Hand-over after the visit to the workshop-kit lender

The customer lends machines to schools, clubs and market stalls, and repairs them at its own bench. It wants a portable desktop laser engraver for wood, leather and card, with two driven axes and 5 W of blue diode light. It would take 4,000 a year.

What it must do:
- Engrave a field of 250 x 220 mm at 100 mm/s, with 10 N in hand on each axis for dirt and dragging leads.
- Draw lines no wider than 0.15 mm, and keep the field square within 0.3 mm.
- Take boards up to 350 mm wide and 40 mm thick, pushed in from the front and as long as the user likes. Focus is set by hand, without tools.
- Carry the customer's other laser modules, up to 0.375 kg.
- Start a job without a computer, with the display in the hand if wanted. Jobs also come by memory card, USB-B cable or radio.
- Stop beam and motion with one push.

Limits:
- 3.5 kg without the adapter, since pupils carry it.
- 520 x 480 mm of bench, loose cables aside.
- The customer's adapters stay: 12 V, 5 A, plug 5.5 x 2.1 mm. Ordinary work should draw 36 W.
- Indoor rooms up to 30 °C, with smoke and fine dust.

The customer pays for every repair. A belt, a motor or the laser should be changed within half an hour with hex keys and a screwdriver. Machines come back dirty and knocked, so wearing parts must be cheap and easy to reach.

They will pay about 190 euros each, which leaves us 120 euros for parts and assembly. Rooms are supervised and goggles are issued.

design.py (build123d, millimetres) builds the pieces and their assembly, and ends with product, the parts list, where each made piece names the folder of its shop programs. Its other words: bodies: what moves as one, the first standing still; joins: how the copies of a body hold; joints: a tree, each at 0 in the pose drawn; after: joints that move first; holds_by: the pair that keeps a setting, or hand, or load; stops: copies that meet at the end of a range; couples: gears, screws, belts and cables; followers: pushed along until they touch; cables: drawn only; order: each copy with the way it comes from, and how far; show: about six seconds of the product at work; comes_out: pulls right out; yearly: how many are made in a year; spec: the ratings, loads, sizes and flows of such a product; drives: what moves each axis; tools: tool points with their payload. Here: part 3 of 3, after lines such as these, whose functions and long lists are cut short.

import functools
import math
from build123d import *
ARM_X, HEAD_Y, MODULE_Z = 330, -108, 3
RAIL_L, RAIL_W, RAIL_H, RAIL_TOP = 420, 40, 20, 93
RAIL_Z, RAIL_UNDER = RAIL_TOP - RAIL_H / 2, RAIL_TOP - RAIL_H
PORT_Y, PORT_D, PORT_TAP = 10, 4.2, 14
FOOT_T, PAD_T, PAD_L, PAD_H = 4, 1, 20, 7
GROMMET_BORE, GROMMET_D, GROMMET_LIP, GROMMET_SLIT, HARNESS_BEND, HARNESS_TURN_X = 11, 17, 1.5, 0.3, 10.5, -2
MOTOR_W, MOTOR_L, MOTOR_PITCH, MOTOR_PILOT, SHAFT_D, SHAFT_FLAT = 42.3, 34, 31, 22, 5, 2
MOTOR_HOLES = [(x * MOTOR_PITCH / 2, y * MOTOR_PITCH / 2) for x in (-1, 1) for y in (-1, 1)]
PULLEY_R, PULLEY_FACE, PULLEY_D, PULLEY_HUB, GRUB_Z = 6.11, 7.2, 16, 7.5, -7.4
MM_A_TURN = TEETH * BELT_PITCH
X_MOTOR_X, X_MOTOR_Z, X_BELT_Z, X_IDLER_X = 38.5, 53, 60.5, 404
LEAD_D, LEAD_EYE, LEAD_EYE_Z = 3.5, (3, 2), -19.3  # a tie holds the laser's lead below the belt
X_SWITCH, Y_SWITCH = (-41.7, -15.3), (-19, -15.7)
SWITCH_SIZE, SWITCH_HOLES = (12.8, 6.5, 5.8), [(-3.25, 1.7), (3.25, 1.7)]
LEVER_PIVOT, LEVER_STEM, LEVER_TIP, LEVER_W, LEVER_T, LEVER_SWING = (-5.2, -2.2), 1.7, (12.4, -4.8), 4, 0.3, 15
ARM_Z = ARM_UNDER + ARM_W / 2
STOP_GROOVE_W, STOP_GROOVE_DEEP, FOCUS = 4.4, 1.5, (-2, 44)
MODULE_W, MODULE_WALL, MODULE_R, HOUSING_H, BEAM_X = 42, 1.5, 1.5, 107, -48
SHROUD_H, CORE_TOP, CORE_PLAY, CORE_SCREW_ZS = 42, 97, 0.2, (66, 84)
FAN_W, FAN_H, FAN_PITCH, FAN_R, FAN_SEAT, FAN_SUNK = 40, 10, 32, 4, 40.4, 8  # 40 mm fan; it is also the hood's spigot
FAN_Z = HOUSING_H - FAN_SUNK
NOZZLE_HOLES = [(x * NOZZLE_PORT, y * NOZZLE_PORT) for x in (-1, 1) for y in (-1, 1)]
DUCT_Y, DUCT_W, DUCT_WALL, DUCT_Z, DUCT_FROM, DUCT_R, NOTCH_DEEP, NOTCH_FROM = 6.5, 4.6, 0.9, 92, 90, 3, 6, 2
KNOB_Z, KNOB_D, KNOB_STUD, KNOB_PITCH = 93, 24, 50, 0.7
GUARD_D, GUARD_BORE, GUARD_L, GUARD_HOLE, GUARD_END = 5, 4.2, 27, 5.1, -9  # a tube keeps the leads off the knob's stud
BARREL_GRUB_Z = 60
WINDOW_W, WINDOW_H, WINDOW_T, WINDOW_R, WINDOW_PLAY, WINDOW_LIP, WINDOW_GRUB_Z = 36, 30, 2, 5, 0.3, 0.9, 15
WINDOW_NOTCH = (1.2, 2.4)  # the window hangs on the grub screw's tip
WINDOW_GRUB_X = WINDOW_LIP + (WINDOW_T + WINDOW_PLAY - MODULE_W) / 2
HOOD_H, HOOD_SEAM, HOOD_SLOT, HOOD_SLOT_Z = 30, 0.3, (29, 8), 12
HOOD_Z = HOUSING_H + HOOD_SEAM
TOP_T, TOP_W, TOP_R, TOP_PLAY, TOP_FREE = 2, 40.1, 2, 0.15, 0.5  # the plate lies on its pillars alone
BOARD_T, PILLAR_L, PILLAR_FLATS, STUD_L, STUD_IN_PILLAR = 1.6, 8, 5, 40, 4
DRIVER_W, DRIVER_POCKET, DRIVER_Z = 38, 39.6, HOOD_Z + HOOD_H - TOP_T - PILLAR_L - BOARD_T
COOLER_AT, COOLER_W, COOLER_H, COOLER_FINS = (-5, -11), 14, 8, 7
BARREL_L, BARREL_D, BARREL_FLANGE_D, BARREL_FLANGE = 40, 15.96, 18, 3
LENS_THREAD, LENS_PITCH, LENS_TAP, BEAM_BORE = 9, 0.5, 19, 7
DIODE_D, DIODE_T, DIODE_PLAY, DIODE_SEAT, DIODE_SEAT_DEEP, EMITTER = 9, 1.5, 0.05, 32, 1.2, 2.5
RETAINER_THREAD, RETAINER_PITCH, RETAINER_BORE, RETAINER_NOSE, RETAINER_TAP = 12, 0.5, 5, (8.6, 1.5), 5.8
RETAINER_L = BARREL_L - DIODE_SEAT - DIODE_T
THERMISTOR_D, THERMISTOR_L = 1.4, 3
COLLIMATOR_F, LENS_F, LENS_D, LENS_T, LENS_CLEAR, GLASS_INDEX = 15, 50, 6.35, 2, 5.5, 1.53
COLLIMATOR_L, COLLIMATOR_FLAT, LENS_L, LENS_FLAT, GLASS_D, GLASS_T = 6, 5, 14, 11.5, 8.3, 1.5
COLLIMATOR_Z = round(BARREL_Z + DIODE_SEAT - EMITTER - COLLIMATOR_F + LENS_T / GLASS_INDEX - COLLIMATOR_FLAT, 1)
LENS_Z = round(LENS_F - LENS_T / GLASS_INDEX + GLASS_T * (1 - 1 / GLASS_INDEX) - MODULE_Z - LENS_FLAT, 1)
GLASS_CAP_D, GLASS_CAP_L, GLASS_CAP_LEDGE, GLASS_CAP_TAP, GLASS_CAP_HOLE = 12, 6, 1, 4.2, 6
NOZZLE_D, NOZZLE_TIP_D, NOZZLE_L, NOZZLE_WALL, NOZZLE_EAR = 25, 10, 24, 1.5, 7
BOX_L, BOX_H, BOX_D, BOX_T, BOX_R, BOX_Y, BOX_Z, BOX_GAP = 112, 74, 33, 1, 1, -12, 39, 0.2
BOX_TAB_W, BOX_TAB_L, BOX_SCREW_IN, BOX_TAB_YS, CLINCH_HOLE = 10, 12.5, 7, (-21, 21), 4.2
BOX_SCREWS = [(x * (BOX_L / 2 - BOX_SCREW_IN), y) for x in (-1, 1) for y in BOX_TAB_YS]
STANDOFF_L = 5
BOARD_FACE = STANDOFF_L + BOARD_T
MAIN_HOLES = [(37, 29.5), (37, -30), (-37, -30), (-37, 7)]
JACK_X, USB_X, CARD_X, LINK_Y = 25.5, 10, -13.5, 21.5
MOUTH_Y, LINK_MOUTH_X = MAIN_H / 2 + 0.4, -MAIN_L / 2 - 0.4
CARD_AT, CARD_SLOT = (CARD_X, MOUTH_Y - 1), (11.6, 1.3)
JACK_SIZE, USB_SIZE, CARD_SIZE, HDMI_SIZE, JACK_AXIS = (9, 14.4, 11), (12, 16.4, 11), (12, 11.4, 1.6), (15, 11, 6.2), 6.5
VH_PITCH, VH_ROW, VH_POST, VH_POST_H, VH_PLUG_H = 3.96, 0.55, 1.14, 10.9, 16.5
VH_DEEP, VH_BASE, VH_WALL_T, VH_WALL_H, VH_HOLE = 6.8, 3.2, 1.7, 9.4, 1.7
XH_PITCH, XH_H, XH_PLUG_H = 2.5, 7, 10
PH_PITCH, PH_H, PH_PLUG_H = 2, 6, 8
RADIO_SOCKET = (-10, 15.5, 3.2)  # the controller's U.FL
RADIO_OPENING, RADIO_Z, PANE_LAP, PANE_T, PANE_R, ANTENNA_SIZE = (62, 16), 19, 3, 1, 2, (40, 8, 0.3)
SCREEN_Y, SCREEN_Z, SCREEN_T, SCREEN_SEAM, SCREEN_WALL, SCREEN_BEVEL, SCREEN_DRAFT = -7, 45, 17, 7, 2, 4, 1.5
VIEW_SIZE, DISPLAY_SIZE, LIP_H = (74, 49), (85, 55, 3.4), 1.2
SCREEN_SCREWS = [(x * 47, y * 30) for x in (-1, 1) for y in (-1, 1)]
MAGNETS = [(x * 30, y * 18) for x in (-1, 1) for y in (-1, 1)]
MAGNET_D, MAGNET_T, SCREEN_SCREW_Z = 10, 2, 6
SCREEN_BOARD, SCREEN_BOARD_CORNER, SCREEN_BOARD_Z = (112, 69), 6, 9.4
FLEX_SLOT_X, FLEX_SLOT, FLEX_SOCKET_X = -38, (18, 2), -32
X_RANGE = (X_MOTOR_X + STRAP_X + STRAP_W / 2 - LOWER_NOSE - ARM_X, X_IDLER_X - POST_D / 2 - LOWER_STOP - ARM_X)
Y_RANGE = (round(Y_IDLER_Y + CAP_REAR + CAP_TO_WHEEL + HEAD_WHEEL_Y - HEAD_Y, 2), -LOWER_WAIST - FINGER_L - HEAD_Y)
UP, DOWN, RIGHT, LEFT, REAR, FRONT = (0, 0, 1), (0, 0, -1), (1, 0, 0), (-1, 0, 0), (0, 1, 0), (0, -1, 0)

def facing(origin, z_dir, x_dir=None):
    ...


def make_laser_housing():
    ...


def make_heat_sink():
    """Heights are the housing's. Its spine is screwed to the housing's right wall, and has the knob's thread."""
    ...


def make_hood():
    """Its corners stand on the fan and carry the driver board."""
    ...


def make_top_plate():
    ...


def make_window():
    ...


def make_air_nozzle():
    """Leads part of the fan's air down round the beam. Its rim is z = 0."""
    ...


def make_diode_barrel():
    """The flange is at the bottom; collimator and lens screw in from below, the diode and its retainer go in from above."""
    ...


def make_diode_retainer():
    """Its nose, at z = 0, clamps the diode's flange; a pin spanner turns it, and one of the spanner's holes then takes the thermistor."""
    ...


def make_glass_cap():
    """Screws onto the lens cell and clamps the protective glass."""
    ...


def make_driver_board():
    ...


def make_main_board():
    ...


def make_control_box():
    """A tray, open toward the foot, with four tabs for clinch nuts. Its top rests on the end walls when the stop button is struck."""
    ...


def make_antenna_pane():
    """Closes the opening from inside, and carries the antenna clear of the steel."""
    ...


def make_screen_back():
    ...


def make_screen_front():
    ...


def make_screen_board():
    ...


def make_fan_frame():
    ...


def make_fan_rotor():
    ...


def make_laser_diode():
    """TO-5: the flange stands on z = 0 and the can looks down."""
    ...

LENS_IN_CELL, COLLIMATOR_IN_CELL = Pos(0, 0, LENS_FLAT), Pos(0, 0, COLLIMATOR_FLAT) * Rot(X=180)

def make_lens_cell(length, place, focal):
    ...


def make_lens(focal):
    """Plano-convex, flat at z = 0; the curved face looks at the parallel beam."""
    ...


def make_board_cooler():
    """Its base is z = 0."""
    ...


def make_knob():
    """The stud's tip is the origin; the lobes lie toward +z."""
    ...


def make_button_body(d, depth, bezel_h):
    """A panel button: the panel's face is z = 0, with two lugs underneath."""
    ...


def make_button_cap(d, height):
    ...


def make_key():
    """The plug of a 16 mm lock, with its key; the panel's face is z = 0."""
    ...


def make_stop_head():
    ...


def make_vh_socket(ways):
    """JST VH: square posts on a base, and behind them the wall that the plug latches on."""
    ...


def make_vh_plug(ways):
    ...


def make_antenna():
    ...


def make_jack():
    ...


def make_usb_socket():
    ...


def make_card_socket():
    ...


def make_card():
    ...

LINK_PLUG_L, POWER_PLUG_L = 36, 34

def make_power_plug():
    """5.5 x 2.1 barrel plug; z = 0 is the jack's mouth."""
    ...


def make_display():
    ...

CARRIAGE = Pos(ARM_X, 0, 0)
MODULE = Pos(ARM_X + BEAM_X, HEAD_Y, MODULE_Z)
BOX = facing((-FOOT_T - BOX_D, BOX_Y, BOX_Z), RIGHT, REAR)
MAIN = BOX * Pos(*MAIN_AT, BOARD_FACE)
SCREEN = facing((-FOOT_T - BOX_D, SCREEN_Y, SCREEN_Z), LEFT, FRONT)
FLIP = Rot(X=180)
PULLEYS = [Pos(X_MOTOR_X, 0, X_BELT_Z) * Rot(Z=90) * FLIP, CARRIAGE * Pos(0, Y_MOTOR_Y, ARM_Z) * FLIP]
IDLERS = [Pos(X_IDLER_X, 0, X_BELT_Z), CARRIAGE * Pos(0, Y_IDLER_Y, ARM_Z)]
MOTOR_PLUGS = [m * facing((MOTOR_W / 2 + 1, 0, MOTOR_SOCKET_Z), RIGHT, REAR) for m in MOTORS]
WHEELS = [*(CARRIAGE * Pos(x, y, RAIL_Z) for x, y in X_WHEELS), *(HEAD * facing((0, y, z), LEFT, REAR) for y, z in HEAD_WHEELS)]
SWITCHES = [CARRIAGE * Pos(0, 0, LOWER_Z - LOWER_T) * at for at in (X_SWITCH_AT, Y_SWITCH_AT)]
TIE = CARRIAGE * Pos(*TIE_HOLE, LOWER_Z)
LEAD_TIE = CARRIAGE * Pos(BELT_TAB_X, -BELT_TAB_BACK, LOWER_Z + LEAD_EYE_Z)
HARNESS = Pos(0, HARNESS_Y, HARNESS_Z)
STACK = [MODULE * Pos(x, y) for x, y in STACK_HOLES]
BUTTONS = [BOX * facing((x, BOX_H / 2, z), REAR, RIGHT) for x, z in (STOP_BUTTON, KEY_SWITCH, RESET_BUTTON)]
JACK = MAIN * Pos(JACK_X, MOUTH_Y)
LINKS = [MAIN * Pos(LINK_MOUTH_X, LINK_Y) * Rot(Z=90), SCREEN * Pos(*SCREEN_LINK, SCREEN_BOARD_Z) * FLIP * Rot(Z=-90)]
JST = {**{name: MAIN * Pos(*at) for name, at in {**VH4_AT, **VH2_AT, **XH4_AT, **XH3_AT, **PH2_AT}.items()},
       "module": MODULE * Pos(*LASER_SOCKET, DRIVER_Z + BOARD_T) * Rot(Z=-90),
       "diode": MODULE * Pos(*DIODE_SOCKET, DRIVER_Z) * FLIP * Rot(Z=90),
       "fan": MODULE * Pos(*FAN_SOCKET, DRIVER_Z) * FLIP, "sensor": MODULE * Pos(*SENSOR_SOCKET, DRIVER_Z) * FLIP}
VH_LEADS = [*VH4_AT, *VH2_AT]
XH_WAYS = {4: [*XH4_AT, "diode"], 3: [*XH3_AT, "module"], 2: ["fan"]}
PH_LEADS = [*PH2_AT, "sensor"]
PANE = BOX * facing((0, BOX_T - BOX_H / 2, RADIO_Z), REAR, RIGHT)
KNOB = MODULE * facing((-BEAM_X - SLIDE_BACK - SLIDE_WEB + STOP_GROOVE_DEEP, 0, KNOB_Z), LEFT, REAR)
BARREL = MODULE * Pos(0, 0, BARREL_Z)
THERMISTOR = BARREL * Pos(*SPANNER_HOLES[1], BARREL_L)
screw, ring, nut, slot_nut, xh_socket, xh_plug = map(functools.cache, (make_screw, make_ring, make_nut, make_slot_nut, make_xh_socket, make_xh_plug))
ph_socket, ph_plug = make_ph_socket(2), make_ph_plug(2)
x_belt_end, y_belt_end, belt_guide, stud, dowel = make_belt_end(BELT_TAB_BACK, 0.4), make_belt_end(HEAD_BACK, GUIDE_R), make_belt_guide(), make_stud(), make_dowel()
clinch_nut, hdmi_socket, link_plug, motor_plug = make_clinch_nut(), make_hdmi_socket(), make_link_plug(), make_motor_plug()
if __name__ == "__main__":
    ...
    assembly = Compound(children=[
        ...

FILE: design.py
        MODULE * make_laser_housing(),  # Laser housing-1
        MODULE * make_heat_sink(),  # Heat sink-1
        *[MODULE * facing((MODULE_W / 2, 0, z), RIGHT) * screw("button", 3, 8) for z in CORE_SCREW_ZS],  # Heat sink screw
        MODULE * facing((GUARD_END, 0, KNOB_Z), RIGHT) * ring(GUARD_BORE, GUARD_D, GUARD_L),  # Stud guard-1
        BARREL * make_diode_barrel(),  # Diode barrel-1
        BARREL * Pos(0, 0, DIODE_SEAT) * make_laser_diode(),  # Laser diode-1
        BARREL * Pos(0, 0, DIODE_SEAT + DIODE_T) * make_diode_retainer(),  # Diode retainer-1
        THERMISTOR * FLIP * ring(0, THERMISTOR_D, THERMISTOR_L),  # Thermistor-1
        MODULE * facing((BARREL_D / 2 + 8, 0, BARREL_GRUB_Z), RIGHT) * screw("grub", 3, 8),  # Barrel grub screw-1
        MODULE * Pos(0, 0, COLLIMATOR_Z) * make_lens_cell(COLLIMATOR_L, COLLIMATOR_IN_CELL, COLLIMATOR_F),  # Collimator cell-1
        MODULE * Pos(0, 0, COLLIMATOR_Z) * COLLIMATOR_IN_CELL * make_lens(COLLIMATOR_F),  # Collimator-1
        MODULE * Pos(0, 0, LENS_Z) * make_lens_cell(LENS_L, LENS_IN_CELL, LENS_F),  # Lens cell-1
        MODULE * Pos(0, 0, LENS_Z) * LENS_IN_CELL * make_lens(LENS_F),  # Lens-1
        MODULE * Pos(0, 0, LENS_Z - GLASS_T) * ring(0, GLASS_D, GLASS_T),  # Protective glass-1
        MODULE * Pos(0, 0, LENS_Z - GLASS_T - GLASS_CAP_LEDGE) * make_glass_cap(),  # Glass cap-1
        MODULE * Pos(0, 0, SHROUD_H) * make_air_nozzle(),  # Air nozzle-1
        *[MODULE * Pos(x, y, SHROUD_H - NOZZLE_WALL) * FLIP * screw("cap", 3, 8) for x, y in NOZZLE_HOLES],  # Nozzle screw
        MODULE * facing((WINDOW_LIP - MODULE_W / 2, WINDOW_PLAY, 0), RIGHT, REAR) * make_window(),  # Window-1
        MODULE * facing((WINDOW_GRUB_X, WINDOW_PLAY - WINDOW_W / 2 + WINDOW_NOTCH[0] - 4, WINDOW_GRUB_Z), FRONT) * screw("grub", 2, 4),  # Window grub screw-1
        MODULE * Pos(0, 0, FAN_Z) * make_fan_frame(),  # Fan frame-1
        MODULE * Pos(0, 0, FAN_Z) * make_fan_rotor(),  # Fan rotor-1
        *[at * Pos(0, 0, DRIVER_Z + BOARD_T + STUD_IN_PILLAR) * stud for at in STACK],  # Fan stud
        MODULE * Pos(0, 0, HOOD_Z) * make_hood(),  # Hood-1
        MODULE * Pos(0, 0, DRIVER_Z) * make_driver_board(),  # Driver board-1
        MODULE * Pos(*COOLER_AT, DRIVER_Z) * make_board_cooler(),  # Board cooler-1
        *[at * Pos(0, 0, DRIVER_Z + BOARD_T) * nut(3, PILLAR_FLATS, PILLAR_L) for at in STACK],  # High pillar
        MODULE * Pos(0, 0, HOOD_Z + HOOD_H - TOP_T) * make_top_plate(),  # Top plate-1
        *[at * Pos(0, 0, HOOD_Z + HOOD_H) * screw("pan", 3, 5) for at in STACK],  # Top screw
        KNOB * make_knob(),  # Knob-1
        BOX * make_control_box(),  # Control box-1
        *[BOX * Pos(x, y, BOX_D - BOX_T) * FLIP * clinch_nut for x, y in BOX_SCREWS],  # Clinch nut
        *[BOX * Pos(x, y, BOX_D + FOOT_T) * screw("button", 3, 8) for x, y in BOX_SCREWS],  # Box screw
        *[MAIN * Pos(x, y, -BOARD_FACE) * ring(3, CLINCH_HOLE, STANDOFF_L) for x, y in MAIN_HOLES],  # Standoff
        MAIN * Pos(0, 0, -BOARD_T) * make_main_board(),  # Main board-1
        *[MAIN * Pos(x, y) * screw("button", 3, 6) for x, y in MAIN_HOLES],  # Board screw
        JACK * make_jack(),  # Power jack-1
        JACK * facing((0, 0, JACK_AXIS), REAR) * make_power_plug(),  # Power plug-1
        MAIN * Pos(USB_X, MOUTH_Y) * make_usb_socket(),  # USB socket-1
        MAIN * Pos(*CARD_AT) * make_card_socket(),  # Card socket-1
        MAIN * Pos(*CARD_AT) * make_card(),  # Memory card-1
        *[at * hdmi_socket for at in LINKS],  # Link socket
        *[at * link_plug for at in LINKS],  # Link plug
        JST["power"] * make_vh_socket(4),  # VH4 socket-1
        JST["stop"] * make_vh_socket(2),  # VH2 socket-1
        *[JST[name] * xh_socket(4) for name in XH_WAYS[4]],  # XH4 socket
        *[JST[name] * xh_socket(3) for name in XH_WAYS[3]],  # XH3 socket
        *[JST[name] * xh_socket(2) for name in XH_WAYS[2]],  # XH2 socket
        *[JST[name] * ph_socket for name in PH_LEADS],  # PH2 socket
        JST["power"] * Pos(0, 0, VH_BASE) * make_vh_plug(4),  # VH4 plug-1
        JST["stop"] * Pos(0, 0, VH_BASE) * make_vh_plug(2),  # VH2 plug-1
        *[JST[name] * Pos(0, 0, 2) * xh_plug(4) for name in XH_WAYS[4]],  # XH4 plug
        *[JST[name] * Pos(0, 0, 2) * xh_plug(3) for name in XH_WAYS[3]],  # XH3 plug
        *[JST[name] * Pos(0, 0, 2) * xh_plug(2) for name in XH_WAYS[2]],  # XH2 plug
        *[JST[name] * Pos(0, 0, 2) * ph_plug for name in PH_LEADS],  # PH2 plug
        PANE * make_antenna_pane(),  # Antenna pane-1
        PANE * Pos(0, 0, PANE_T) * make_antenna(),  # Antenna-1
        BUTTONS[0] * make_button_body(16, 24, 5),  # Stop button-1
        BUTTONS[0] * make_stop_head(),  # Stop button head-1
        BUTTONS[1] * make_button_body(16, 24, 1.5),  # Key switch-1
        BUTTONS[1] * make_key(),  # Key-1
        BUTTONS[2] * make_button_body(12, 14, 1.5),  # Reset button-1
        BUTTONS[2] * make_button_cap(12, 4),  # Reset button cap-1
        *[at * FLIP * Pos(0, 0, BOX_T) * nut(16, 19, 2.5) for at in BUTTONS[:2]],  # Panel nut M16
        BUTTONS[2] * FLIP * Pos(0, 0, BOX_T) * nut(12, 14, 2),  # Panel nut M12-1
        SCREEN * make_screen_back(),  # Screen back-1
        SCREEN * make_screen_front(),  # Screen front-1
        SCREEN * Pos(0, 0, SCREEN_BOARD_Z + BOARD_T) * FLIP * make_screen_board(),  # Screen board-1
        SCREEN * Pos(0, 0, SCREEN_T - SCREEN_WALL) * make_display(),  # Display-1
        *[SCREEN * Pos(x, y) * ring(0, MAGNET_D, MAGNET_T) for x, y in MAGNETS],  # Magnet
        *[SCREEN * Pos(x, y, SCREEN_SCREW_Z) * FLIP * screw("pan", 2.2, 9.5) for x, y in SCREEN_SCREWS],  # Screen screw
    ])


# ---------------------------------------------------------------- cables
def spot(place, x=0, y=0, z=0):
    return [round(v, 2) for v in (place * Pos(x, y, z)).position]


def leaving(body, place, x=0, y=0, z=0, way=UP):
    """A cable's point on a piece, with the way it runs there."""
    start, ahead = Vector(spot(place, x, y, z)), Vector(spot(place * Pos(x, y, z), *way))
    return [body, list(start), [round(v, 2) for v in ahead - start]]


def via(body, place, *points, shift=(0, 0, 0)):
    return [[body, spot(place * Pos(*shift), *p)] for p in points]


def cable(d, *runs, finish="black rubber"):
    return {"d": d, "finish": finish, "through": [point for run in runs for point in run]}


def from_plug(name, body="frame", pin=0):
    return [leaving(body, JST[name], x=pin, z=PH_PLUG_H if name in PH_LEADS else VH_PLUG_H if name in VH_LEADS else XH_PLUG_H)]


def bent_from(name, radius, way=REAR):
    """Leaves a plug of the main board in a quarter circle."""
    start, turns = Vector(from_plug(name)[0][1]), (math.pi / 4, math.pi / 2)
    return from_plug(name) + via("frame", Pos(start), *(tuple((Vector(RIGHT) * math.sin(a) + Vector(way) * (1 - math.cos(a))) * radius) for a in turns))

def through_foot(across, up):
    """A quarter turn out of the box's notch and through the grommet."""
    r = HARNESS_BEND + across
    turn = [(HARNESS_TURN_X - r * math.cos(k * math.pi / 4), r * math.sin(k * math.pi / 4) - HARNESS_BEND, up) for k in range(3)]
    return via("frame", HARNESS, (HARNESS_TURN_X - r, -17, up), *turn, (8, across, up))


def harness(across, up):
    """Out of the box, through the left foot and in a slack bight behind the rail to the carriage."""
    bight = via("frame", Pos(), (40, 52, 35), (95, 50, 30), (160, 52, 27), shift=(0, across, up))
    rise = via("carriage", CARRIAGE, (-85, 62, 24), (-30, 100, 18), (25, 112, 22), (50, 92, 34), shift=(0, across, up))
    return through_foot(across, up) + bight + rise


def tied(across, down):
    """Forward through the cable tie under the carriage."""
    return via("carriage", TIE, (across, 20, -down - 9), (across, 0, -down), (across - 2, -14, -down - 2))


def down_the_duct(y):
    """From under the driver board, past the fan and into the heat sink's bore."""
    x, over, under = MODULE_W / 2 + 0.6, FAN_Z + FAN_H + 2.4, CORE_TOP - 2.4
    return via("module", MODULE, (x - 4, y, over), (x - 1.2, y, over - 1.2), (x, y, over - 4), (x, y, FAN_Z + 4), (x, y, under + 4), (x - 1.2, y, under + 1.2), (x - 4, y, under), (9, y, under))


def coil():
    """The turns of the touchscreen's cable, sagging between its two straight ends."""
    start, middle, end = (Vector(p) for p in COIL_PATH)
    points = []
    for k in range(COIL_TURNS * 6 + 1):
        t, turn = k / (COIL_TURNS * 6), k * math.pi / 3
        centre = start * (1 - t) * (1 - 2 * t) + middle * 4 * t * (1 - t) + end * t * (2 * t - 1)
        along = (start * (4 * t - 3) + middle * (4 - 8 * t) + end * (4 * t - 1)).normalized()
        side = along.cross(Vector(UP)).normalized()
        points.append(tuple(centre + (side.cross(along) * math.cos(turn) + side * math.sin(turn)) * COIL_R))
    return via("frame", Pos(), *points)


COIL_PATH, COIL_TURNS, COIL_R = [(-84, -97, 8), (-54, -134, 14), (-13, -148, 45)], 18, 5.5
POLES = [(1, "red rubber"), (-1, "black rubber")]
SWITCH_LUG = (0, SWITCH_SIZE[1] / 2 + 3, -SWITCH_SIZE[2] / 2)


# ---------------------------------------------------------------- product
def copies(name, *numbers):
    return [f"{name}-{n}" for n in numbers]


def first(name, count):
    return copies(name, *range(1, count + 1))


def put(names, way=None, travel=0, **words):
    return {"put": [names] if isinstance(names, str) else names, **({"from": list(way), "travel": travel} if way else {}), **words}


def group(name, *steps):
    return {"group": name, "steps": list(steps)}


def made(name, material, finish, **words):
    return {name: {"folder": name.lower().replace(" ", "_"), "material": material, "finish": finish, **words}}


def bought(name, what, finish=None, material=None, grams=None, **words):
    return {name: {"bought": what, **{k: v for k, v in (("finish", finish), ("material", material), ("grams", grams)) if v}, **words}}


def thread(d, pitch, start, end, male=False):
    return {"male": male, "d": d, "pitch": pitch, "from": list(start), "to": list(end)}


def wheel_axis(k):
    return tuple(leaving("", WHEELS[k - 1])[2])


def wheel_steps(k):
    """Two bearings and their shim go into a tyre."""
    way = Vector(wheel_axis(k))
    return group(f"wheel {k}", put(f"Wheel tyre-{k}"), put([f"Bearing inner ring-{2 * k - 1}", f"Bearing outer ring-{2 * k - 1}"], -way, 12),
                 put(f"Shim-{k}", way, 12), put([f"Bearing inner ring-{2 * k}", f"Bearing outer ring-{2 * k}"], way, 12))


def motor_steps(k):
    grubs = [put(f"Pulley grub screw-{2 * k - 1 + n}", leaving("", PULLEYS[k - 1], way=way)[2], 10) for n, way in enumerate((RIGHT, REAR))]
    return group(f"motor {k}", put([f"Motor stator-{k}", f"Motor rotor-{k}"]), put(f"Pulley-{k}", UP, 25), *grubs)


GREY, PALE_GREY, PAINTED = "#4a4d52 anodised aluminium", "#6b6c70 anodised aluminium", "#4a4d52 paint"
BLACK, STEEL = "#18181a plastic", "blackened steel"
EXTRUDED, BAR, PLATE, SHEET = "aluminium 6063-T6", "aluminium 6061-T6", "aluminium 5052-H32", "steel DC01"
MOTOR = "NEMA 17 stepper motor 42 x 34, 1.8 degrees, 1 A, 0.28 N m"
IDLER = "GT2 idler 20 teeth, bore 3, with two ball bearings"
SWITCH = "subminiature lever microswitch 12.8 x 6.5 x 5.8, 30 V 1 A, sold with its lead and PH plug"
LENS, COLLIMATOR = f"focusing lens in a cell M9 x 0.5, focal length {LENS_F}", f"collimating lens in a cell M9 x 0.5, focal length {COLLIMATOR_F}"
FAN = "fan 40 x 40 x 10, 12 V 1.4 W"
STOP, KEY, RESET = "emergency stop switch 16 mm, latching, normally closed, 24 V 5 A", "key switch 16 mm, two positions, key comes out when off, 24 V 5 A", "push switch 12 mm, momentary, 24 V 1 A"
BELT_RATIO = 360 / MM_A_TURN
MAIN_SOCKETS = ["VH4 socket-1", *first("XH4 socket", 2), "XH3 socket-1", "VH2 socket-1", *first("PH2 socket", 3)]
DRIVER_SOCKETS = ["XH4 socket-3", "XH2 socket-1", "PH2 socket-4", "XH3 socket-2"]
PORTS = ["Power jack-1", "USB socket-1", "Card socket-1", "Link socket-1"]
MAIN_PLUGS, DRIVER_PLUGS = ([name.replace("socket", "plug") for name in names] for names in (MAIN_SOCKETS, DRIVER_SOCKETS))
BUTTON_PLUGS = ["VH4 plug-1", "VH2 plug-1", "PH2 plug-3"]
HARNESS_PLUGS = [name for name in MAIN_PLUGS if name not in BUTTON_PLUGS]

product = {
    "name": "Portable cantilever diode laser engraver",
    "yearly": 4000,
    "pieces": {
        **made("Rail", EXTRUDED, GREY, threads=[thread(5, 0.8, (x, y, 0), (x + way * PORT_TAP, y, 0)) for x, way in ((0, 1), (RAIL_L, -1)) for y in (-PORT_Y, PORT_Y)]),
        **made("Left foot", PLATE, GREY),
        **made("Right foot", PLATE, GREY),
        **made("Foot pad", "rubber EPDM", "black rubber"),
        **made("Motor bracket", SHEET, PAINTED),
        **made("Motor strap", EXTRUDED, GREY),
        **made("X idler post", BAR, GREY),
        **made("Y idler post", BAR, GREY),
        **made("Wheel tyre", "acetal (POM)", BLACK),
        **made("Wheel spacer", BAR, GREY),
        **made("Carriage plate", PLATE, GREY),
        **made("Lower plate", SHEET, "#202226 paint"),
        **made("Cover", "ABS", "#26272b plastic"),
        **made("Arm", EXTRUDED, GREY),
        **made("Idler plate", SHEET, "#202226 paint"),
        **made("End cap", "ABS", "#4a4d52 plastic"),
        **made("Head plate", PLATE, GREY),
        **made("Belt guide", "ABS", BLACK),
        **made("Slide", EXTRUDED, GREY),
        **made("Laser housing", EXTRUDED, PALE_GREY),
        **made("Heat sink", EXTRUDED, "#202226 anodised aluminium"),
        **made("Hood", EXTRUDED, PALE_GREY),
        **made("Top plate", "acrylic", "#5a0f14 plastic"),
        **made("Window", "acrylic", "#8c1016 plastic"),
        **made("Air nozzle", "PC", "#7c8088 plastic"),
        **made("Diode barrel", "copper", "copper", threads=[thread(RETAINER_THREAD, RETAINER_PITCH, (0, 0, BARREL_L), (0, 0, BARREL_L - RETAINER_TAP))]),
        **made("Diode retainer", "brass C360", "brass", threads=[thread(RETAINER_THREAD, RETAINER_PITCH, (0, 0, RETAINER_NOSE[1]), (0, 0, RETAINER_L), male=True)]),
        **made("Glass cap", "brass C360", "brass"),
        **made("Driver board", "FR4", "black plastic"),
        **made("Control box", SHEET, PAINTED),
        **made("Antenna pane", "ABS", BLACK),
        **made("Main board", "FR4", "black plastic"),
        **made("Screen back", "ABS", "#26272b plastic"),
        **made("Screen front", "ABS", "#26272b plastic"),
        **made("Screen board", "FR4", "green plastic"),
        **bought("Motor stator", MOTOR, "black paint", "steel", 175, threads=[thread(3, 0.5, (x, y, 0), (x, y, -5)) for x, y in MOTOR_HOLES]),
        **bought("Motor rotor", MOTOR, "steel", "steel", 50),
        **bought("Motor plug", "JST PH plug, 6 ways", "white plastic", "PA6", 0.5),
        **bought("Pulley", "GT2 pulley 20 teeth, bore 5", "aluminium", "aluminium", 6,
                 threads=[thread(3, 0.5, (x * PULLEY_D / 2, y * PULLEY_D / 2, GRUB_Z), (x * SHAFT_D / 2, y * SHAFT_D / 2, GRUB_Z)) for x, y in ((1, 0), (0, 1))]),
        **bought("Idler wheel", IDLER, "aluminium", "aluminium", 3),
        **bought("Idler core", IDLER, "steel", "steel", 2),
        **bought("X belt", "GT2 timing belt, 6 wide, glass cord, 780 long", "black rubber", "rubber", 6),
        **bought("Y belt", "GT2 timing belt, 6 wide, glass cord, 800 long", "black rubber", "rubber", 7),
        **bought("X belt end", "GT2 timing belt, 6 wide, end of the X belt", "black rubber", "rubber", 0.2),
        **bought("Y belt end", "GT2 timing belt, 6 wide, end of the Y belt", "black rubber", "rubber", 0.2),
        **bought("Belt ferrule", "crimp ferrule for 6 mm belt", "brass", "brass", 0.7),
        **bought("Bearing inner ring", "BEARING 625"),  # 625ZZ, with two shields
        **bought("Bearing outer ring", "BEARING 625"),
        **bought("Shim", "DIN 988 shim ring 5 x 8 x 1", "steel", "steel", 0.2),
        **bought("Eccentric spacer", "eccentric spacer for V-wheels, 6 long, bore 5, throw 0.8", "steel", "stainless steel 304", 3.4),
        **{k: v for d, pitch in ((3, 0.5), (4, 0.7), (5, 0.8))
           for k, v in bought(f"Slot nut M{d}", f"sliding nut, series 20, M{d}", "zinc steel", "steel", 2, threads=[thread(d, pitch, (0, 0, -0.9), (0, 0, -5.2))]).items()},
        **bought("Grommet", "split rubber grommet, bore 11, for a hole of 15 in 4 mm plate", "black rubber", "rubber", 0.6),
        **bought("Harness tie", "cable tie 2.5 x 80", BLACK, "PA6", 0.2, flexible=True),
        **bought("Cable tie", "cable tie 2.5 x 100", BLACK, "PA6", 0.2, flexible=True),
        **bought("Lead tie", "cable tie 2.5 x 60", BLACK, "PA6", 0.1, flexible=True),
        **bought("Home switch", SWITCH, BLACK, "PBT-GF30", 0.6),
        **bought("Switch lever", SWITCH, "steel", "stainless steel 304", 0.2),
        **bought("Laser diode", "laser diode 450 nm, TO-5 with fast-axis lens, 10 x 10 degrees, 5 W light, 5 V 3.8 A", "brass", "copper", 1.5),
        **bought("Thermistor", "NTC thermistor 10k, B 3950, glass bead with leads", "#b06a30 plastic", "glass", 0.02),
        **bought("Collimator cell", COLLIMATOR, "brass", "brass", 1.8, threads=[thread(LENS_THREAD, LENS_PITCH, (0, 0, 0), (0, 0, COLLIMATOR_L), male=True)]),
        **bought("Collimator", COLLIMATOR, "clear", "glass", 0.15),
        **bought("Lens cell", LENS, "brass", "brass", 3.5, threads=[thread(LENS_THREAD, LENS_PITCH, (0, 0, 0), (0, 0, LENS_L), male=True)]),
        **bought("Lens", LENS, "clear", "glass", 0.15),
        **bought("Protective glass", "coated glass window 8.3 x 1.5", "clear", "glass", 0.2),
        **bought("Fan frame", FAN, BLACK, "PBT-GF30", 10),
        **bought("Fan rotor", FAN, BLACK, "PBT-GF30", 5),
        **bought("Knob", "lobed knob 24 with steel stud M4 x 50", BLACK, "steel", 10, threads=[thread(4, KNOB_PITCH, (0, 0, 0), (0, 0, KNOB_STUD), male=True)]),
        **bought("Stud guard", "spacer tube 5 x 4.2 x 27", "brass", "brass", 1.3),
        **bought("Board cooler", "finned heat sink 14 x 14 x 8 with thermal tape", "aluminium", "aluminium", 2.2),
        **bought("High pillar", "hexagon spacer M3 x 8, female at both ends", "brass", "brass", 1, threads=[thread(3, 0.5, (0, 0, 0), (0, 0, PILLAR_L))]),
        **bought("Slide spacer", "spacer 6 x 3.2 x 3", "aluminium", "aluminium", 0.2),
        **bought("Power jack", "DC jack 5.5 x 2.1 for boards, 24 V 5 A", BLACK, "PBT-GF30", 1.5),
        **bought("Power plug", "DC plug 5.5 x 2.1 of the 12 V 5 A adapter", BLACK, "PVC", 5),
        **bought("USB socket", "USB-B socket for boards", "steel", "steel", 3.5),
        **bought("Card socket", "microSD socket", "steel", "steel", 0.4),
        **bought("Memory card", "microSD card", BLACK, "ABS", 0.3),
        **bought("Link socket", "HDMI-A socket for boards", "steel", "steel", 2),
        **bought("Link plug", "HDMI-A plug of the coiled cable", BLACK, "PVC", 8),
        **{k: v for n in (4, 2) for part in ("socket", "plug") for k, v in bought(f"VH{n} {part}", f"JST VH {part}, {n} ways, 10 A", "white plastic", "PA6", 0.3 * n).items()},
        **{k: v for n in XH_WAYS for part in ("socket", "plug") for k, v in bought(f"XH{n} {part}", f"JST XH {part}, {n} ways, 3 A", "white plastic", "PA6", 0.3).items()},
        **{k: v for part in ("socket", "plug") for k, v in bought(f"PH2 {part}", f"JST PH {part}, 2 ways, 2 A", "white plastic", "PA6", 0.1).items()},
        **bought("Antenna", "self-adhesive film antenna 2.4 GHz, 40 x 8, with 60 mm of coax and a U.FL plug", BLACK, "PET", 0.5),
        **bought("Stop button", STOP, "steel", "brass", 16, threads=[thread(16, 1, (0, 0, 0), (0, 0, -10), male=True)]),
        **bought("Stop button head", STOP, "#b01820 paint", "aluminium", 8),
        **bought("Key switch", KEY, "steel", "brass", 14, threads=[thread(16, 1, (0, 0, 0), (0, 0, -10), male=True)]),
        **bought("Key", KEY, "steel", "brass", 6),
        **bought("Reset button", RESET, "steel", "brass", 6, threads=[thread(12, 0.75, (0, 0, 0), (0, 0, -10), male=True)]),
        **bought("Reset button cap", RESET, "steel", "brass", 1),
        **bought("Panel nut M16", "panel nut M16 x 1", "steel", "brass", 2, threads=[thread(16, 1, (0, 0, 0), (0, 0, 2.5))]),
        **bought("Panel nut M12", "panel nut M12 x 0.75", "steel", "brass", 1, threads=[thread(12, 0.75, (0, 0, 0), (0, 0, 2))]),
        **bought("Display", "3.5 inch TFT touch display 480 x 320, 3.3 V 0.4 W", "#6f6a78 plastic", "glass", 36),
        **bought("Magnet", "MAGNET 10x2"),
        **bought("Arm dowel", "ISO2338 4x16"),
        **bought("Clinch nut", "CLINCH M3"),
        **bought("Standoff", "STANDOFF M3x5"),
        **bought("Foot screw", "ISO7380 M5x16", STEEL),
        **bought("Bracket screw", "ISO7380 M5x10", STEEL),
        **bought("Strap screw", "ISO7380 M5x8", STEEL),
        **bought("X motor screw", "ISO7380 M3x6", STEEL),
        **bought("Y motor screw", "ISO7380 M3x8", STEEL),
        **bought("Pulley grub screw", "ISO4026 M3x4", STEEL),
        **bought("X idler screw", "ISO4762 M3x25", STEEL),
        **bought("Y idler screw", "ISO4762 M3x22", STEEL),
        **bought("Y idler nut", "ISO10511 M3", STEEL),
        **bought("Cap screw", "TAPPING 2.2x9.5", STEEL),
        **bought("Carriage bolt", "ISO7380 M5x40", STEEL),
        **bought("Carriage washer", "ISO7089 M5"),
        **bought("Carriage nut", "ISO7040 M5", STEEL),
        **bought("Head bolt", "ISO7380 M5x25", STEEL),
        **bought("Head nut", "ISO4032 M5", STEEL),
        **bought("Switch screw", "ISO7045 M2x8"),
        **bought("Cover screw", "TAPPING 2.9x13"),
        **bought("Arm screw", "ISO10642 M4x10", STEEL),
        **bought("Idler plate screw", "ISO7380 M4x8", STEEL),
        **bought("Slide screw", "ISO10642 M3x16", STEEL),
        **bought("Slide nut", "ISO10511 M3"),
        **bought("Barrel grub screw", "ISO4026 M3x8", STEEL),
        **bought("Window grub screw", "ISO4026 M2x4", STEEL),
        **bought("Heat sink screw", "ISO7380 M3x8", STEEL),
        **bought("Nozzle screw", "ISO4762 M3x8", STEEL),
        **bought("Fan stud", "ROD M3x40"),
        **bought("Top screw", "ISO7045 M3x5"),
        **bought("Box screw", "ISO7380 M3x8", STEEL),
        **bought("Board screw", "ISO7380 M3x6"),
        **bought("Screen screw", "TAPPING 2.2x9.5"),
    },
    "bodies": {
        "frame": [],
        "carriage": ["Carriage plate-1", "Lower plate-1", "Cover-1", "Arm-1", "Idler plate-1", "End cap-1", "Cap screw-1", "Y idler post-1", "Y idler screw-1", "Y idler nut-1", "Idler core-2",
                     "Motor stator-2", "Motor plug-2", "Y belt-1", "Cable tie-1", *first("Y motor screw", 4), *first("Slot nut M4", 5), *first("Arm screw", 3), *first("Idler plate screw", 2),
                     *first("Cover screw", 2), *first("X belt end", 2), *first("Belt ferrule", 2), *first("Bearing inner ring", 8), *first("Shim", 4),
                     *copies("Wheel spacer", 1, 2, 5, 6, 7, 8), *first("Eccentric spacer", 2), *first("Carriage bolt", 4), *first("Carriage washer", 4), *first("Carriage nut", 4),
                     *first("Home switch", 2), *first("Switch screw", 4), *first("Arm dowel", 2), "Lead tie-1"],
        "head": ["Head plate-1", "Slide-1", *first("Slide spacer", 3), *first("Slide screw", 3), *first("Slide nut", 3), *first("Head bolt", 3), *first("Head nut", 3),
                 *copies("Bearing inner ring", *range(9, 15)), *copies("Shim", 5, 6, 7), *copies("Wheel spacer", 3, 4), "Eccentric spacer-3",
                 *first("Y belt end", 2), *copies("Belt ferrule", 3, 4), *first("Belt guide", 2)],
        "module": ["Laser housing-1", "Diode barrel-1", "Laser diode-1", "Diode retainer-1", "Barrel grub screw-1", "Lens cell-1", "Lens-1", "Protective glass-1", "Glass cap-1", "Air nozzle-1",
                   "Window-1", "Window grub screw-1", "Fan frame-1", "Fan rotor-1", "Driver board-1", "Hood-1", "Top plate-1", *first("Nozzle screw", 4),
                   "Heat sink-1", *first("Heat sink screw", 2), "Stud guard-1", "Collimator cell-1", "Collimator-1", "Thermistor-1", "Board cooler-1",
                   *first("Fan stud", 4), *first("High pillar", 4), *first("Top screw", 4), *DRIVER_SOCKETS, *DRIVER_PLUGS],
        "knob": ["Knob-1"],
        **{f"{axis} rotor": [f"Motor rotor-{k}", f"Pulley-{k}", *copies("Pulley grub screw", 2 * k - 1, 2 * k)] for k, axis in enumerate("xy", 1)},
        **{f"{axis} idler": [f"Idler wheel-{k}"] for k, axis in enumerate("xy", 1)},
        **{f"{axis} lever": [f"Switch lever-{k}"] for k, axis in enumerate("xy", 1)},
        **{f"wheel {k}": [f"Wheel tyre-{k}", *copies("Bearing outer ring", 2 * k - 1, 2 * k)] for k in range(1, 8)},
    },
    # Threadlocker holds the screws of pulleys, motors, idlers, slot nuts and heat sink, the head's nuts, the fan's studs, the barrel's grub screw,
    # the retainer and both focused lens cells; it has no joins here, and the thermal paste is not drawn
    # The window's grub screw goes in dry and is held by its nylon patch, as threadlocker crazes acrylic; the patch is not drawn
    "joins": [
        *([f"Foot pad-{k}", "Left foot-1" if k < 3 else "Right foot-1", "glue"] for k in range(1, 5)),
        *([f"Bearing outer ring-{k}", f"Wheel tyre-{(k + 1) // 2}", "press"] for k in range(1, 15)),
        *([ferrule, end, "crimp"] for ferrule, end in zip(first("Belt ferrule", 4), first("X belt end", 2) + first("Y belt end", 2))),
        *([name, "Control box-1", "press"] for name in first("Clinch nut", 4) + first("Standoff", 4)),
        *([name, "Main board-1", "solder"] for name in MAIN_SOCKETS + PORTS),
        *([name, "Driver board-1", "solder"] for name in DRIVER_SOCKETS),
        ["Link socket-2", "Screen board-1", "solder"],
        # Plugs and card are no press fits; their contacts' springs hold them, and they come out by hand
        *([plug, socket, "press"] for plug, socket in zip(MAIN_PLUGS + DRIVER_PLUGS, MAIN_SOCKETS + DRIVER_SOCKETS)),
        *([f"{plug}-{k}", f"{socket}-{k}", "press"] for plug, socket in (("Motor plug", "Motor stator"), ("Link plug", "Link socket")) for k in (1, 2)),
        ["Power plug-1", "Power jack-1", "press"], ["Memory card-1", "Card socket-1", "press"],
        *([name, "Screen back-1", "glue"] for name in first("Magnet", 4)),
        *([name, "Control box-1", "magnet"] for name in first("Magnet", 4)),
        ["Display-1", "Screen front-1", "glue"],  # a frame of adhesive tape
        ["Antenna pane-1", "Control box-1", "glue"], ["Antenna-1", "Antenna pane-1", "glue"],  # elastic MS polymer round the pane; the antenna's own adhesive
        *([name, "Carriage plate-1", "press"] for name in first("Arm dowel", 2)),
        *([name, "Head plate-1", "glue"] for name in first("Belt guide", 2)),
        ["Thermistor-1", "Diode retainer-1", "glue"], ["Board cooler-1", "Driver board-1", "glue"],
        ["Cable tie-1", "Lower plate-1", "tie"], ["Lead tie-1", "Lower plate-1", "tie"],
    ],
    # The three eccentrics, the X motor's bracket and the Y idler's plate are set once and clamped by their own bolts
    "joints": [
        {"name": "x", "type": "slide", "on": "frame", "moves": "carriage", "at": [ARM_X, 0, RAIL_Z], "axis": RIGHT, "range": X_RANGE},
        {"name": "y", "type": "slide", "on": "carriage", "moves": "head", "at": [ARM_X, HEAD_Y, ARM_Z], "axis": REAR, "range": Y_RANGE},
        # With the knob backed out three turns its tip leaves the groove, and the module lifts right out
        {"name": "focus", "type": "slide", "on": "head", "moves": "module", "at": spot(KNOB), "axis": UP, "range": FOCUS, "after": {"knob": 180}, "holds_by": ["Knob-1", "Slide-1"]},
        {"name": "knob", "type": "screw", "on": "module", "moves": "knob", "at": spot(KNOB), "axis": LEFT, "pitch": KNOB_PITCH, "range": [0, 360 * math.ceil(KNOB_STUD / KNOB_PITCH)], "comes_out": True},
        *({"name": f"{axis} {part}", "type": "hinge", "on": on, "moves": f"{axis} {part}", "at": spot(places[k]), "axis": UP}
          for k, (axis, on) in enumerate((("x", "frame"), ("y", "carriage"))) for part, places in (("rotor", PULLEYS), ("idler", IDLERS))),
        *({"name": f"{axis} lever", "type": "hinge", "on": "carriage", "moves": f"{axis} lever", "at": spot(at, *LEVER_PIVOT, -SWITCH_SIZE[2] / 2), "axis": UP, "range": [0, LEVER_SWING]}
          for axis, at in zip("xy", SWITCHES)),
        *({"name": f"wheel {k}", "type": "hinge", "on": "carriage" if k < 5 else "head", "moves": f"wheel {k}", "at": spot(WHEELS[k - 1]), "axis": wheel_axis(k)} for k in range(1, 8)),
    ],
    "stops": [
        {"joint": "x", "at": X_RANGE[0], "between": ["Lower plate-1", "Motor bracket-1"]},
        {"joint": "x", "at": X_RANGE[1], "between": ["Lower plate-1", "X idler post-1"]},
        {"joint": "y", "at": Y_RANGE[0], "between": ["Wheel tyre-5", "End cap-1"]},
        {"joint": "y", "at": Y_RANGE[1], "between": ["Head plate-1", "Lower plate-1"]},
        *({"joint": "focus", "at": end, "between": ["Knob-1", "Slide-1"]} for end in FOCUS),
    ],
    # It is the rotors that drive the slides. Each belt and its two ends are one length, whose tension seats the ferrules on their plate
    "couples": [
        {"follows": "x rotor", "drive": "x", "ratio": BELT_RATIO, "between": ["X belt end-1", "Pulley-1"], "belt": "X belt-1"},
        {"follows": "x idler", "drive": "x rotor", "between": ["Idler wheel-1", "Pulley-1"], "belt": "X belt-1"},
        {"follows": "y rotor", "drive": "y", "ratio": -BELT_RATIO, "between": ["Y belt end-1", "Pulley-2"], "belt": "Y belt-1"},
        {"follows": "y idler", "drive": "y rotor", "between": ["Idler wheel-2", "Pulley-2"], "belt": "Y belt-1"},
        *({"follows": f"wheel {k}", "drive": "x" if k < 5 else "y", "between": [f"Wheel tyre-{k}", "Rail-1" if k < 5 else "Arm-1"], "friction": True} for k in range(1, 8)),
    ],
    # Each switch's own spring pushes its lever out
    "followers": [{"joint": "x lever", "between": ["Switch lever-1", "Motor strap-1"], "toward": -1}, {"joint": "y lever", "between": ["Switch lever-2", "Head plate-1"], "toward": -1}],
    # 0.28 N m on a 12.73 pitch circle holds 44 N; 0.16 N m is left at speed
    "drives": [{"joint": axis, "by": [f"Motor stator-{k}", f"Motor rotor-{k}"], "rated": 25, "peak": 44, "speed": 100, "brake": False} for k, axis in enumerate("xy", 1)],
    # The payload is the heaviest module that such a slide takes, counted here on top of the one that is fitted
    "tools": [{"on": "Laser housing-1", "at": spot(MODULE, z=-MODULE_Z), "payload_kg": 0.375}],
    # Supply rails
    #   12 V, 3 A of the adapter's 5, and 4 A with both motors at full current: jack J1, 5 A fuse F1, key switch on J4 with two ways for each side, surge diode D3; feeds the 5 V converter
    #   12 V switched, 2.9 A: through the normally closed stop button on J5; feeds both stepper drivers and the laser
    #   5 V, 1 A: converter U2, or USB through D2; feeds the touchscreen and U3
    #   3.3 V, 0.5 A: regulator U3; feeds the controller U1, the USB bridge U4, the card and the drivers' logic
    #   diode, 5 V, 3.6 A: current regulator on the driver board, which runs only while the PWM wire is high and the diode is under 60 C
    # Loads and inputs
    #   X motor, 1 A a phase: driver A1, socket J7, flat four-wire lead; Y motor: driver A2, socket J8, four wires in the harness
    #   laser module, 1.9 A: socket J9, three-wire lead (12 V, ground, PWM); in it, the diode on J2, the fan on J3 and the thermistor on J4
    #   X and Y home switches: inputs on J10 and J11, two wires each in the harness; reset button: J12
    #   USB: socket J2, with the surge array U5 ahead of the bridge; radio: the antenna's coax on the controller's U.FL
    #   touchscreen: socket J6 and the coiled cable; in it, the display on its flex tail. There are no brakes and no encoders
    "cables": [
        cable(3.5, [leaving("frame", JACK, y=POWER_PLUG_L, z=JACK_AXIS, way=REAR)], via("frame", Pos(), (-29, 8, 123), (-36, 34, 124), (-30, 85, 92), (-18, 140, 26), (-10, 190, 2))),
        cable(3.5, [leaving("frame", LINKS[0], y=LINK_PLUG_L, z=HDMI_SIZE[2] / 2, way=REAR)], via("frame", Pos(), (-32, -116, 55), (-48, -113, 42), (-68, -100, 25), (-83, -89, 15)), coil(),
              via("frame", Pos(), (-20, -142, 56), (-36, -121, 60)), [leaving("frame", LINKS[1], y=LINK_PLUG_L, z=HDMI_SIZE[2] / 2, way=FRONT)]),
        cable(3, bent_from("x motor", 10), via("frame", Pos(), (-10, 5, 19)), through_foot(0, -3.4), via("frame", Pos(), (20, 53, 24), (33, 51, 22.5), (X_MOTOR_X, 41, 22.5)),
              [leaving("frame", MOTOR_PLUGS[0], z=9, way=DOWN)]),
        cable(3, bent_from("y motor", 10), via("frame", Pos(), (-7, 0, 22), (-8, 15, 33)), harness(0, 2.8), via("carriage", CARRIAGE, (49, 72, 47), (43, 58, 56), (38.5, 46, 63)),
              [leaving("carriage", MOTOR_PLUGS[1], z=9, way=DOWN)]),
        # The laser's lead is tied a second time under the belt's tab; 345 mm are free beyond that, ahead of the X motor, and the far end of the arm takes 336
        cable(LEAD_D, bent_from("laser", 10.5), harness(0, -0.5), tied(4.3, 8.5), via("carriage", CARRIAGE, (36, 21, 55), (18, 15, 51), (0, 11, 50), (-8, 0, 50), (-3, -10, 50.3)),
              via("carriage", LEAD_TIE, (-5, 0, 0), (0, 0, 0), (5, 0, 0), shift=(0, -LEAD_D / 2, -LEAD_D / 2)),
              via("carriage", CARRIAGE, (33, -17, 50), (42, -37, 49), (35, -60, 49), (12, -68, 49), (-11, -56, 49), (-32, -37, 50), (-56, -35, 52), (-75, -39, 62), (-81, -44, 78)),
              via("module", MODULE, (-29, 40, 100), (-16, 37, 122), (-5, 32, 143), (-4, 17, 157), (-11.5, 3.5, 151)), [leaving("module", JST["module"], z=XH_PLUG_H, way=DOWN)]),
        cable(2, bent_from("x home", 7), harness(2.8, 1), tied(5.6, 5.3), via("carriage", CARRIAGE, (38, 19, 62), (10, 18, 62), (-14, 15, 63), (-25, 4, 66), (-28, -7, 66)),
              [leaving("carriage", SWITCHES[0], -5.08, *SWITCH_LUG[1:], way=FRONT)]),
        cable(2, bent_from("y home", 7), harness(-2.8, 1), tied(3, 5.3), via("carriage", CARRIAGE, (36, 19, 65), (10, 16, 66), (-9, 14, 66), (Y_SWITCH[0], 4, 66)),
              [leaving("carriage", SWITCHES[1], *SWITCH_LUG, way=FRONT)]),
        cable(2, bent_from("stop", 7, DOWN), via("frame", Pos(), (-8, 13, 44), (-13, 18.5, 38.5), (-18, 24, 41.5)), [leaving("frame", BUTTONS[0], x=-4, z=-29, way=UP)], finish="red rubber"),
        cable(2, bent_from("power", 7, FRONT), via("frame", Pos(), (-8.5, -16, 44.5), (-13, -25, 40)), [leaving("frame", BUTTONS[1], x=4, z=-29, way=UP)], finish="red rubber"),
        cable(1.6, bent_from("reset", 6, UP), [leaving("frame", BUTTONS[2], x=-3, z=-19, way=UP)]),
        cable(1.1, [leaving("frame", MAIN, *RADIO_SOCKET, way=FRONT)], via("frame", MAIN, (-9, 6, 5), (-8, -4, 10), (-7, -22, 12)),
              [leaving("frame", PANE, 2 - ANTENNA_SIZE[0] / 2, 0, PANE_T + ANTENNA_SIZE[2], way=DOWN)]),
        *(cable(1.3, from_plug("diode", "module", 2.5 * side), down_the_duct(DUCT_Y - 0.7 * side), via("module", MODULE, (3.5, 5.5 - 0.7 * side, 92.5), (1, 4 - 0.9 * side, 86)),
                [leaving("module", BARREL, y=-1.27 * side, z=DIODE_SEAT + 8, way=DOWN)], finish=finish) for side, finish in POLES),
        *(cable(0.5, from_plug("sensor", "module", PH_PITCH / 2 * side), via("module", MODULE, (8.5, 11.5 + side, 112)), via("module", MODULE, (13.5, 7.5 + 2 * side, 110.4)), down_the_duct(DUCT_Y + 1.8 * side),
                via("module", MODULE, (5.5, 5.5 + 1.5 * side, 93.5), (4.8, 4 + 0.5 * side, 88)), [leaving("module", THERMISTOR, y=0.4 * side, way=DOWN)], finish="white rubber") for side in (-1, 1)),
        cable(0.3, [leaving("frame", SCREEN, FLEX_SLOT_X, 0, SCREEN_T - SCREEN_WALL - DISPLAY_SIZE[2], way=DOWN)], via("frame", SCREEN, (FLEX_SLOT_X + 0.3, 0, SCREEN_BOARD_Z - 0.2)),
              [leaving("frame", SCREEN, FLEX_SOCKET_X, 0, SCREEN_BOARD_Z - 1.3, way=RIGHT)], finish="#c8862a plastic"),
        *(cable(1, from_plug("fan", "module", -1.25 * side), via("module", MODULE, (-8 - side, 16 + 0.6 * side, 112.3)), [leaving("module", MODULE, -11.5, 17 + 0.6 * side, FAN_Z + FAN_H, way=DOWN)], finish=finish)
          for side, finish in POLES),
    ],
    "order": [
        *(wheel_steps(k) for k in range(1, 8)),
        *(motor_steps(k) for k in (1, 2)),
        group("main board", put("Main board-1"), put(MAIN_SOCKETS + PORTS, RIGHT, 15)),
        group("antenna", put("Antenna pane-1"), put("Antenna-1", UP, 5)),
        group("box", put("Control box-1"), put(first("Standoff", 4), LEFT, 10), put(first("Clinch nut", 4), path=[[-4, 0, 0], [0, 0, -12], [12, 0, 0]]),
              put("@main board", path=[[0, 12.5, 0], [40, 0, 0]]), put(first("Board screw", 4), RIGHT, 40), put("@antenna", path=[[0, 0, 1], [30, 0, 0]]),
              *(put([f"{name}-1", f"{part}-1"], UP, 35) for name, part in (("Stop button", "Stop button head"), ("Key switch", "Key"), ("Reset button", "Reset button cap"))),
              put([*first("Panel nut M16", 2), "Panel nut M12-1"], path=[[0, 0, -31], [30, 0, 0]]), put(BUTTON_PLUGS, RIGHT, 30)),
        group("left side", put("Left foot-1"), put(first("Foot pad", 2), DOWN, 10)),
        group("right side", put("Right foot-1"), put(copies("Foot pad", 3, 4), DOWN, 10)),
        group("screen board", put("Screen board-1"), put("Link socket-2", RIGHT, 10)),
        group("screen", put("Screen front-1"), put("Display-1", RIGHT, 12), put("@screen board", RIGHT, 12), put("Screen back-1", RIGHT, 12),
              put(first("Screen screw", 4), RIGHT, 20), put(first("Magnet", 4), RIGHT, 5)),
        group("barrel", put("Diode barrel-1"), put("Laser diode-1", UP, 15), put("Diode retainer-1", UP, 10), put("Thermistor-1", UP, 5), put(["Collimator cell-1", "Collimator-1"], DOWN, 20),
              put(["Lens cell-1", "Lens-1"], DOWN, 15), put("Protective glass-1", DOWN, 5), put("Glass cap-1", DOWN, 8)),
        group("core", put("Heat sink-1"), put("@barrel", DOWN, 45), put("Barrel grub screw-1", RIGHT, 15), put("Stud guard-1", RIGHT, 30),
              put("Air nozzle-1", DOWN, 12), put(first("Nozzle screw", 4), DOWN, 12)),
        group("driver", put("Driver board-1"), put(DRIVER_SOCKETS[:3], DOWN, 10), put(DRIVER_SOCKETS[3], UP, 10), put("Board cooler-1", DOWN, 10), put(DRIVER_PLUGS[:3], DOWN, 10)),
        group("module", put("Laser housing-1"), put("@core", DOWN, 100), put(first("Heat sink screw", 2), RIGHT, 12),
              put("Window-1", DOWN, 32), put("Window grub screw-1", FRONT, 6), put(["Fan frame-1", "Fan rotor-1"], UP, 12), put(first("Fan stud", 4), UP, 20), put("Hood-1", UP, 28),
              put("@driver", UP, 25), put(first("High pillar", 4), UP, 12), put("Top plate-1", UP, 6), put(first("Top screw", 4), UP, 10)),
        # Both belts are cut to length and crimped at the bench
        *(group(f"belt end {k}", put(end), put(f"Belt ferrule-{k}", FRONT if k < 3 else LEFT, 8)) for k, end in enumerate(first("X belt end", 2) + first("Y belt end", 2), 1)),
        group("head", put("Head plate-1"), put(first("Belt guide", 2), RIGHT, 6), put(["@belt end 3", "@belt end 4"], in_place="threaded"),
              put(first("Head bolt", 3), LEFT, 32), put([*copies("Wheel spacer", 3, 4), "Eccentric spacer-3"], RIGHT, 32), put([f"@wheel {k}" for k in (5, 6, 7)], RIGHT, 24),
              put(first("Head nut", 3), RIGHT, 12), put(first("Slide spacer", 3), LEFT, 8),
              put("Slide-1", LEFT, 8), put(first("Slide screw", 3), LEFT, 22), put(first("Slide nut", 3), RIGHT, 20)),
        group("y idler", put("Idler plate-1"), put("Y idler post-1", UP, 8), put(["Idler wheel-2", "Idler core-2"], UP, 10), put("Y idler screw-1", UP, 25), put("Y idler nut-1", DOWN, 8)),
        group("arm", put("Arm-1"), *(put(f"Slot nut M4-{k}", REAR, 70 - 15 * k) for k in (1, 2, 3))),
        group("carriage", put("Carriage plate-1"), put(first("Arm dowel", 2), UP, 6), put("@arm", UP, 20), put(first("Arm screw", 3), DOWN, 15),
              put(first("Carriage bolt", 4), UP, 45), put([*first("Wheel spacer", 2), *first("Eccentric spacer", 2)], DOWN, 42), put([f"@wheel {k}" for k in (1, 2, 3, 4)], DOWN, 35),
              put(copies("Wheel spacer", 5, 6, 7, 8), DOWN, 22), put("Lower plate-1", DOWN, 20), put(first("Carriage washer", 4), DOWN, 15), put(first("Carriage nut", 4), DOWN, 15),
              *(put([f"Home switch-{k}", f"Switch lever-{k}"], DOWN, 15) for k in (1, 2)), put(first("Switch screw", 4), DOWN, 15),
              put("@motor 2", DOWN, 55), put(first("Y motor screw", 4), UP, 25),
              put("@head", FRONT, 280), put("Slot nut M4-5", FRONT, 30), put("Slot nut M4-4", FRONT, 20),
              put("@y idler", FRONT, 30), put(first("Idler plate screw", 2), DOWN, 12), put("Y belt-1", in_place="threaded"), put("End cap-1", UP, 28), put("Cap screw-1", DOWN, 12),
              put("Cover-1", UP, 50), put(first("Cover screw", 2), DOWN, 50)),
        group("x drive", put("Motor bracket-1"), put("@motor 1", DOWN, 25), put(first("X motor screw", 4), UP, 45)),
        group("x idler", put(["Idler wheel-1", "Idler core-1"]), put("X idler screw-1", DOWN, 28), put("X idler post-1", UP, 20), put("Slot nut M3-1", UP, 10)),
        put("Rail-1"), put(first("Slot nut M5", 2), LEFT, 40), put("@x drive", LEFT, 65), put("Motor strap-1", UP, 45), put("Bracket screw-1", FRONT, 12), put("Strap screw-1", REAR, 12),
        put("@carriage", RIGHT, 170), put("@x idler", RIGHT, 30),
        put("X belt-1", in_place="threaded"), put(["@belt end 1", "@belt end 2"], in_place="threaded"),
        put("@right side", RIGHT, 15), put(copies("Foot screw", 3, 4), RIGHT, 20), put("@left side", LEFT, 15), put(first("Foot screw", 2), LEFT, 20),
        # The leads' plugs pass the foot's bare hole one by one; then come grommet and ties, and the box is plugged in beside the foot
        put("Motor plug-1", REAR, 12), put("Motor plug-2", RIGHT, 12), put("Grommet-1", RIGHT, 10), put(first("Harness tie", 2), in_place="tied"),
        group("wired box", put("@box"), put(HARNESS_PLUGS, RIGHT, 30)), put("@wired box", LEFT, 20), put(first("Box screw", 4), RIGHT, 12),
        put(["Cable tie-1", "Lead tie-1"], in_place="tied"), put("@module", UP, 150), put("Knob-1", LEFT, 58), put(DRIVER_PLUGS[3], UP, 12),
        put("@screen", LEFT, 15), put(first("Link plug", 2), FRONT, 15), put(["Memory card-1", "Power plug-1"], UP, 20),
    ],
    "show": [
        {"move": {"knob": 180}, "seconds": 0.2},
        {"move": {"focus": 22}, "seconds": 0.4},
        {"move": {"knob": 0}, "seconds": 0.2},
        {"move": {"x": X_RANGE[0] + 1, "y": Y_RANGE[1] - 1}, "seconds": 1.2},
        {"move": {"y": Y_RANGE[0] + 1}, "seconds": 1.1},
        {"move": {"x": X_RANGE[1] - 1}, "seconds": 1.2},
        {"move": {"x": -60, "y": -60}, "seconds": 0.6},
        *({"move": {"x": x, "y": y}, "seconds": 0.35} for x, y in ((-130, -50), (-60, -40), (-130, -30))),
        {"move": {"x": 0, "y": 0}, "seconds": 0.7},
    ],
    "spec": {
        "grams": 2700,
        "volts": 12,
        "watts": 36,
        "mates": [["Motor bracket-1", "NEMA 17"], ["Carriage plate-1", "NEMA 17"]],
        "work": [{"drive": f"{axis} rotor", "by": "motor", "out": axis, "travel": travel, "newtons": 10, "rated": 160} for axis, travel in (("x", 250), ("y", 220))],
    },
}
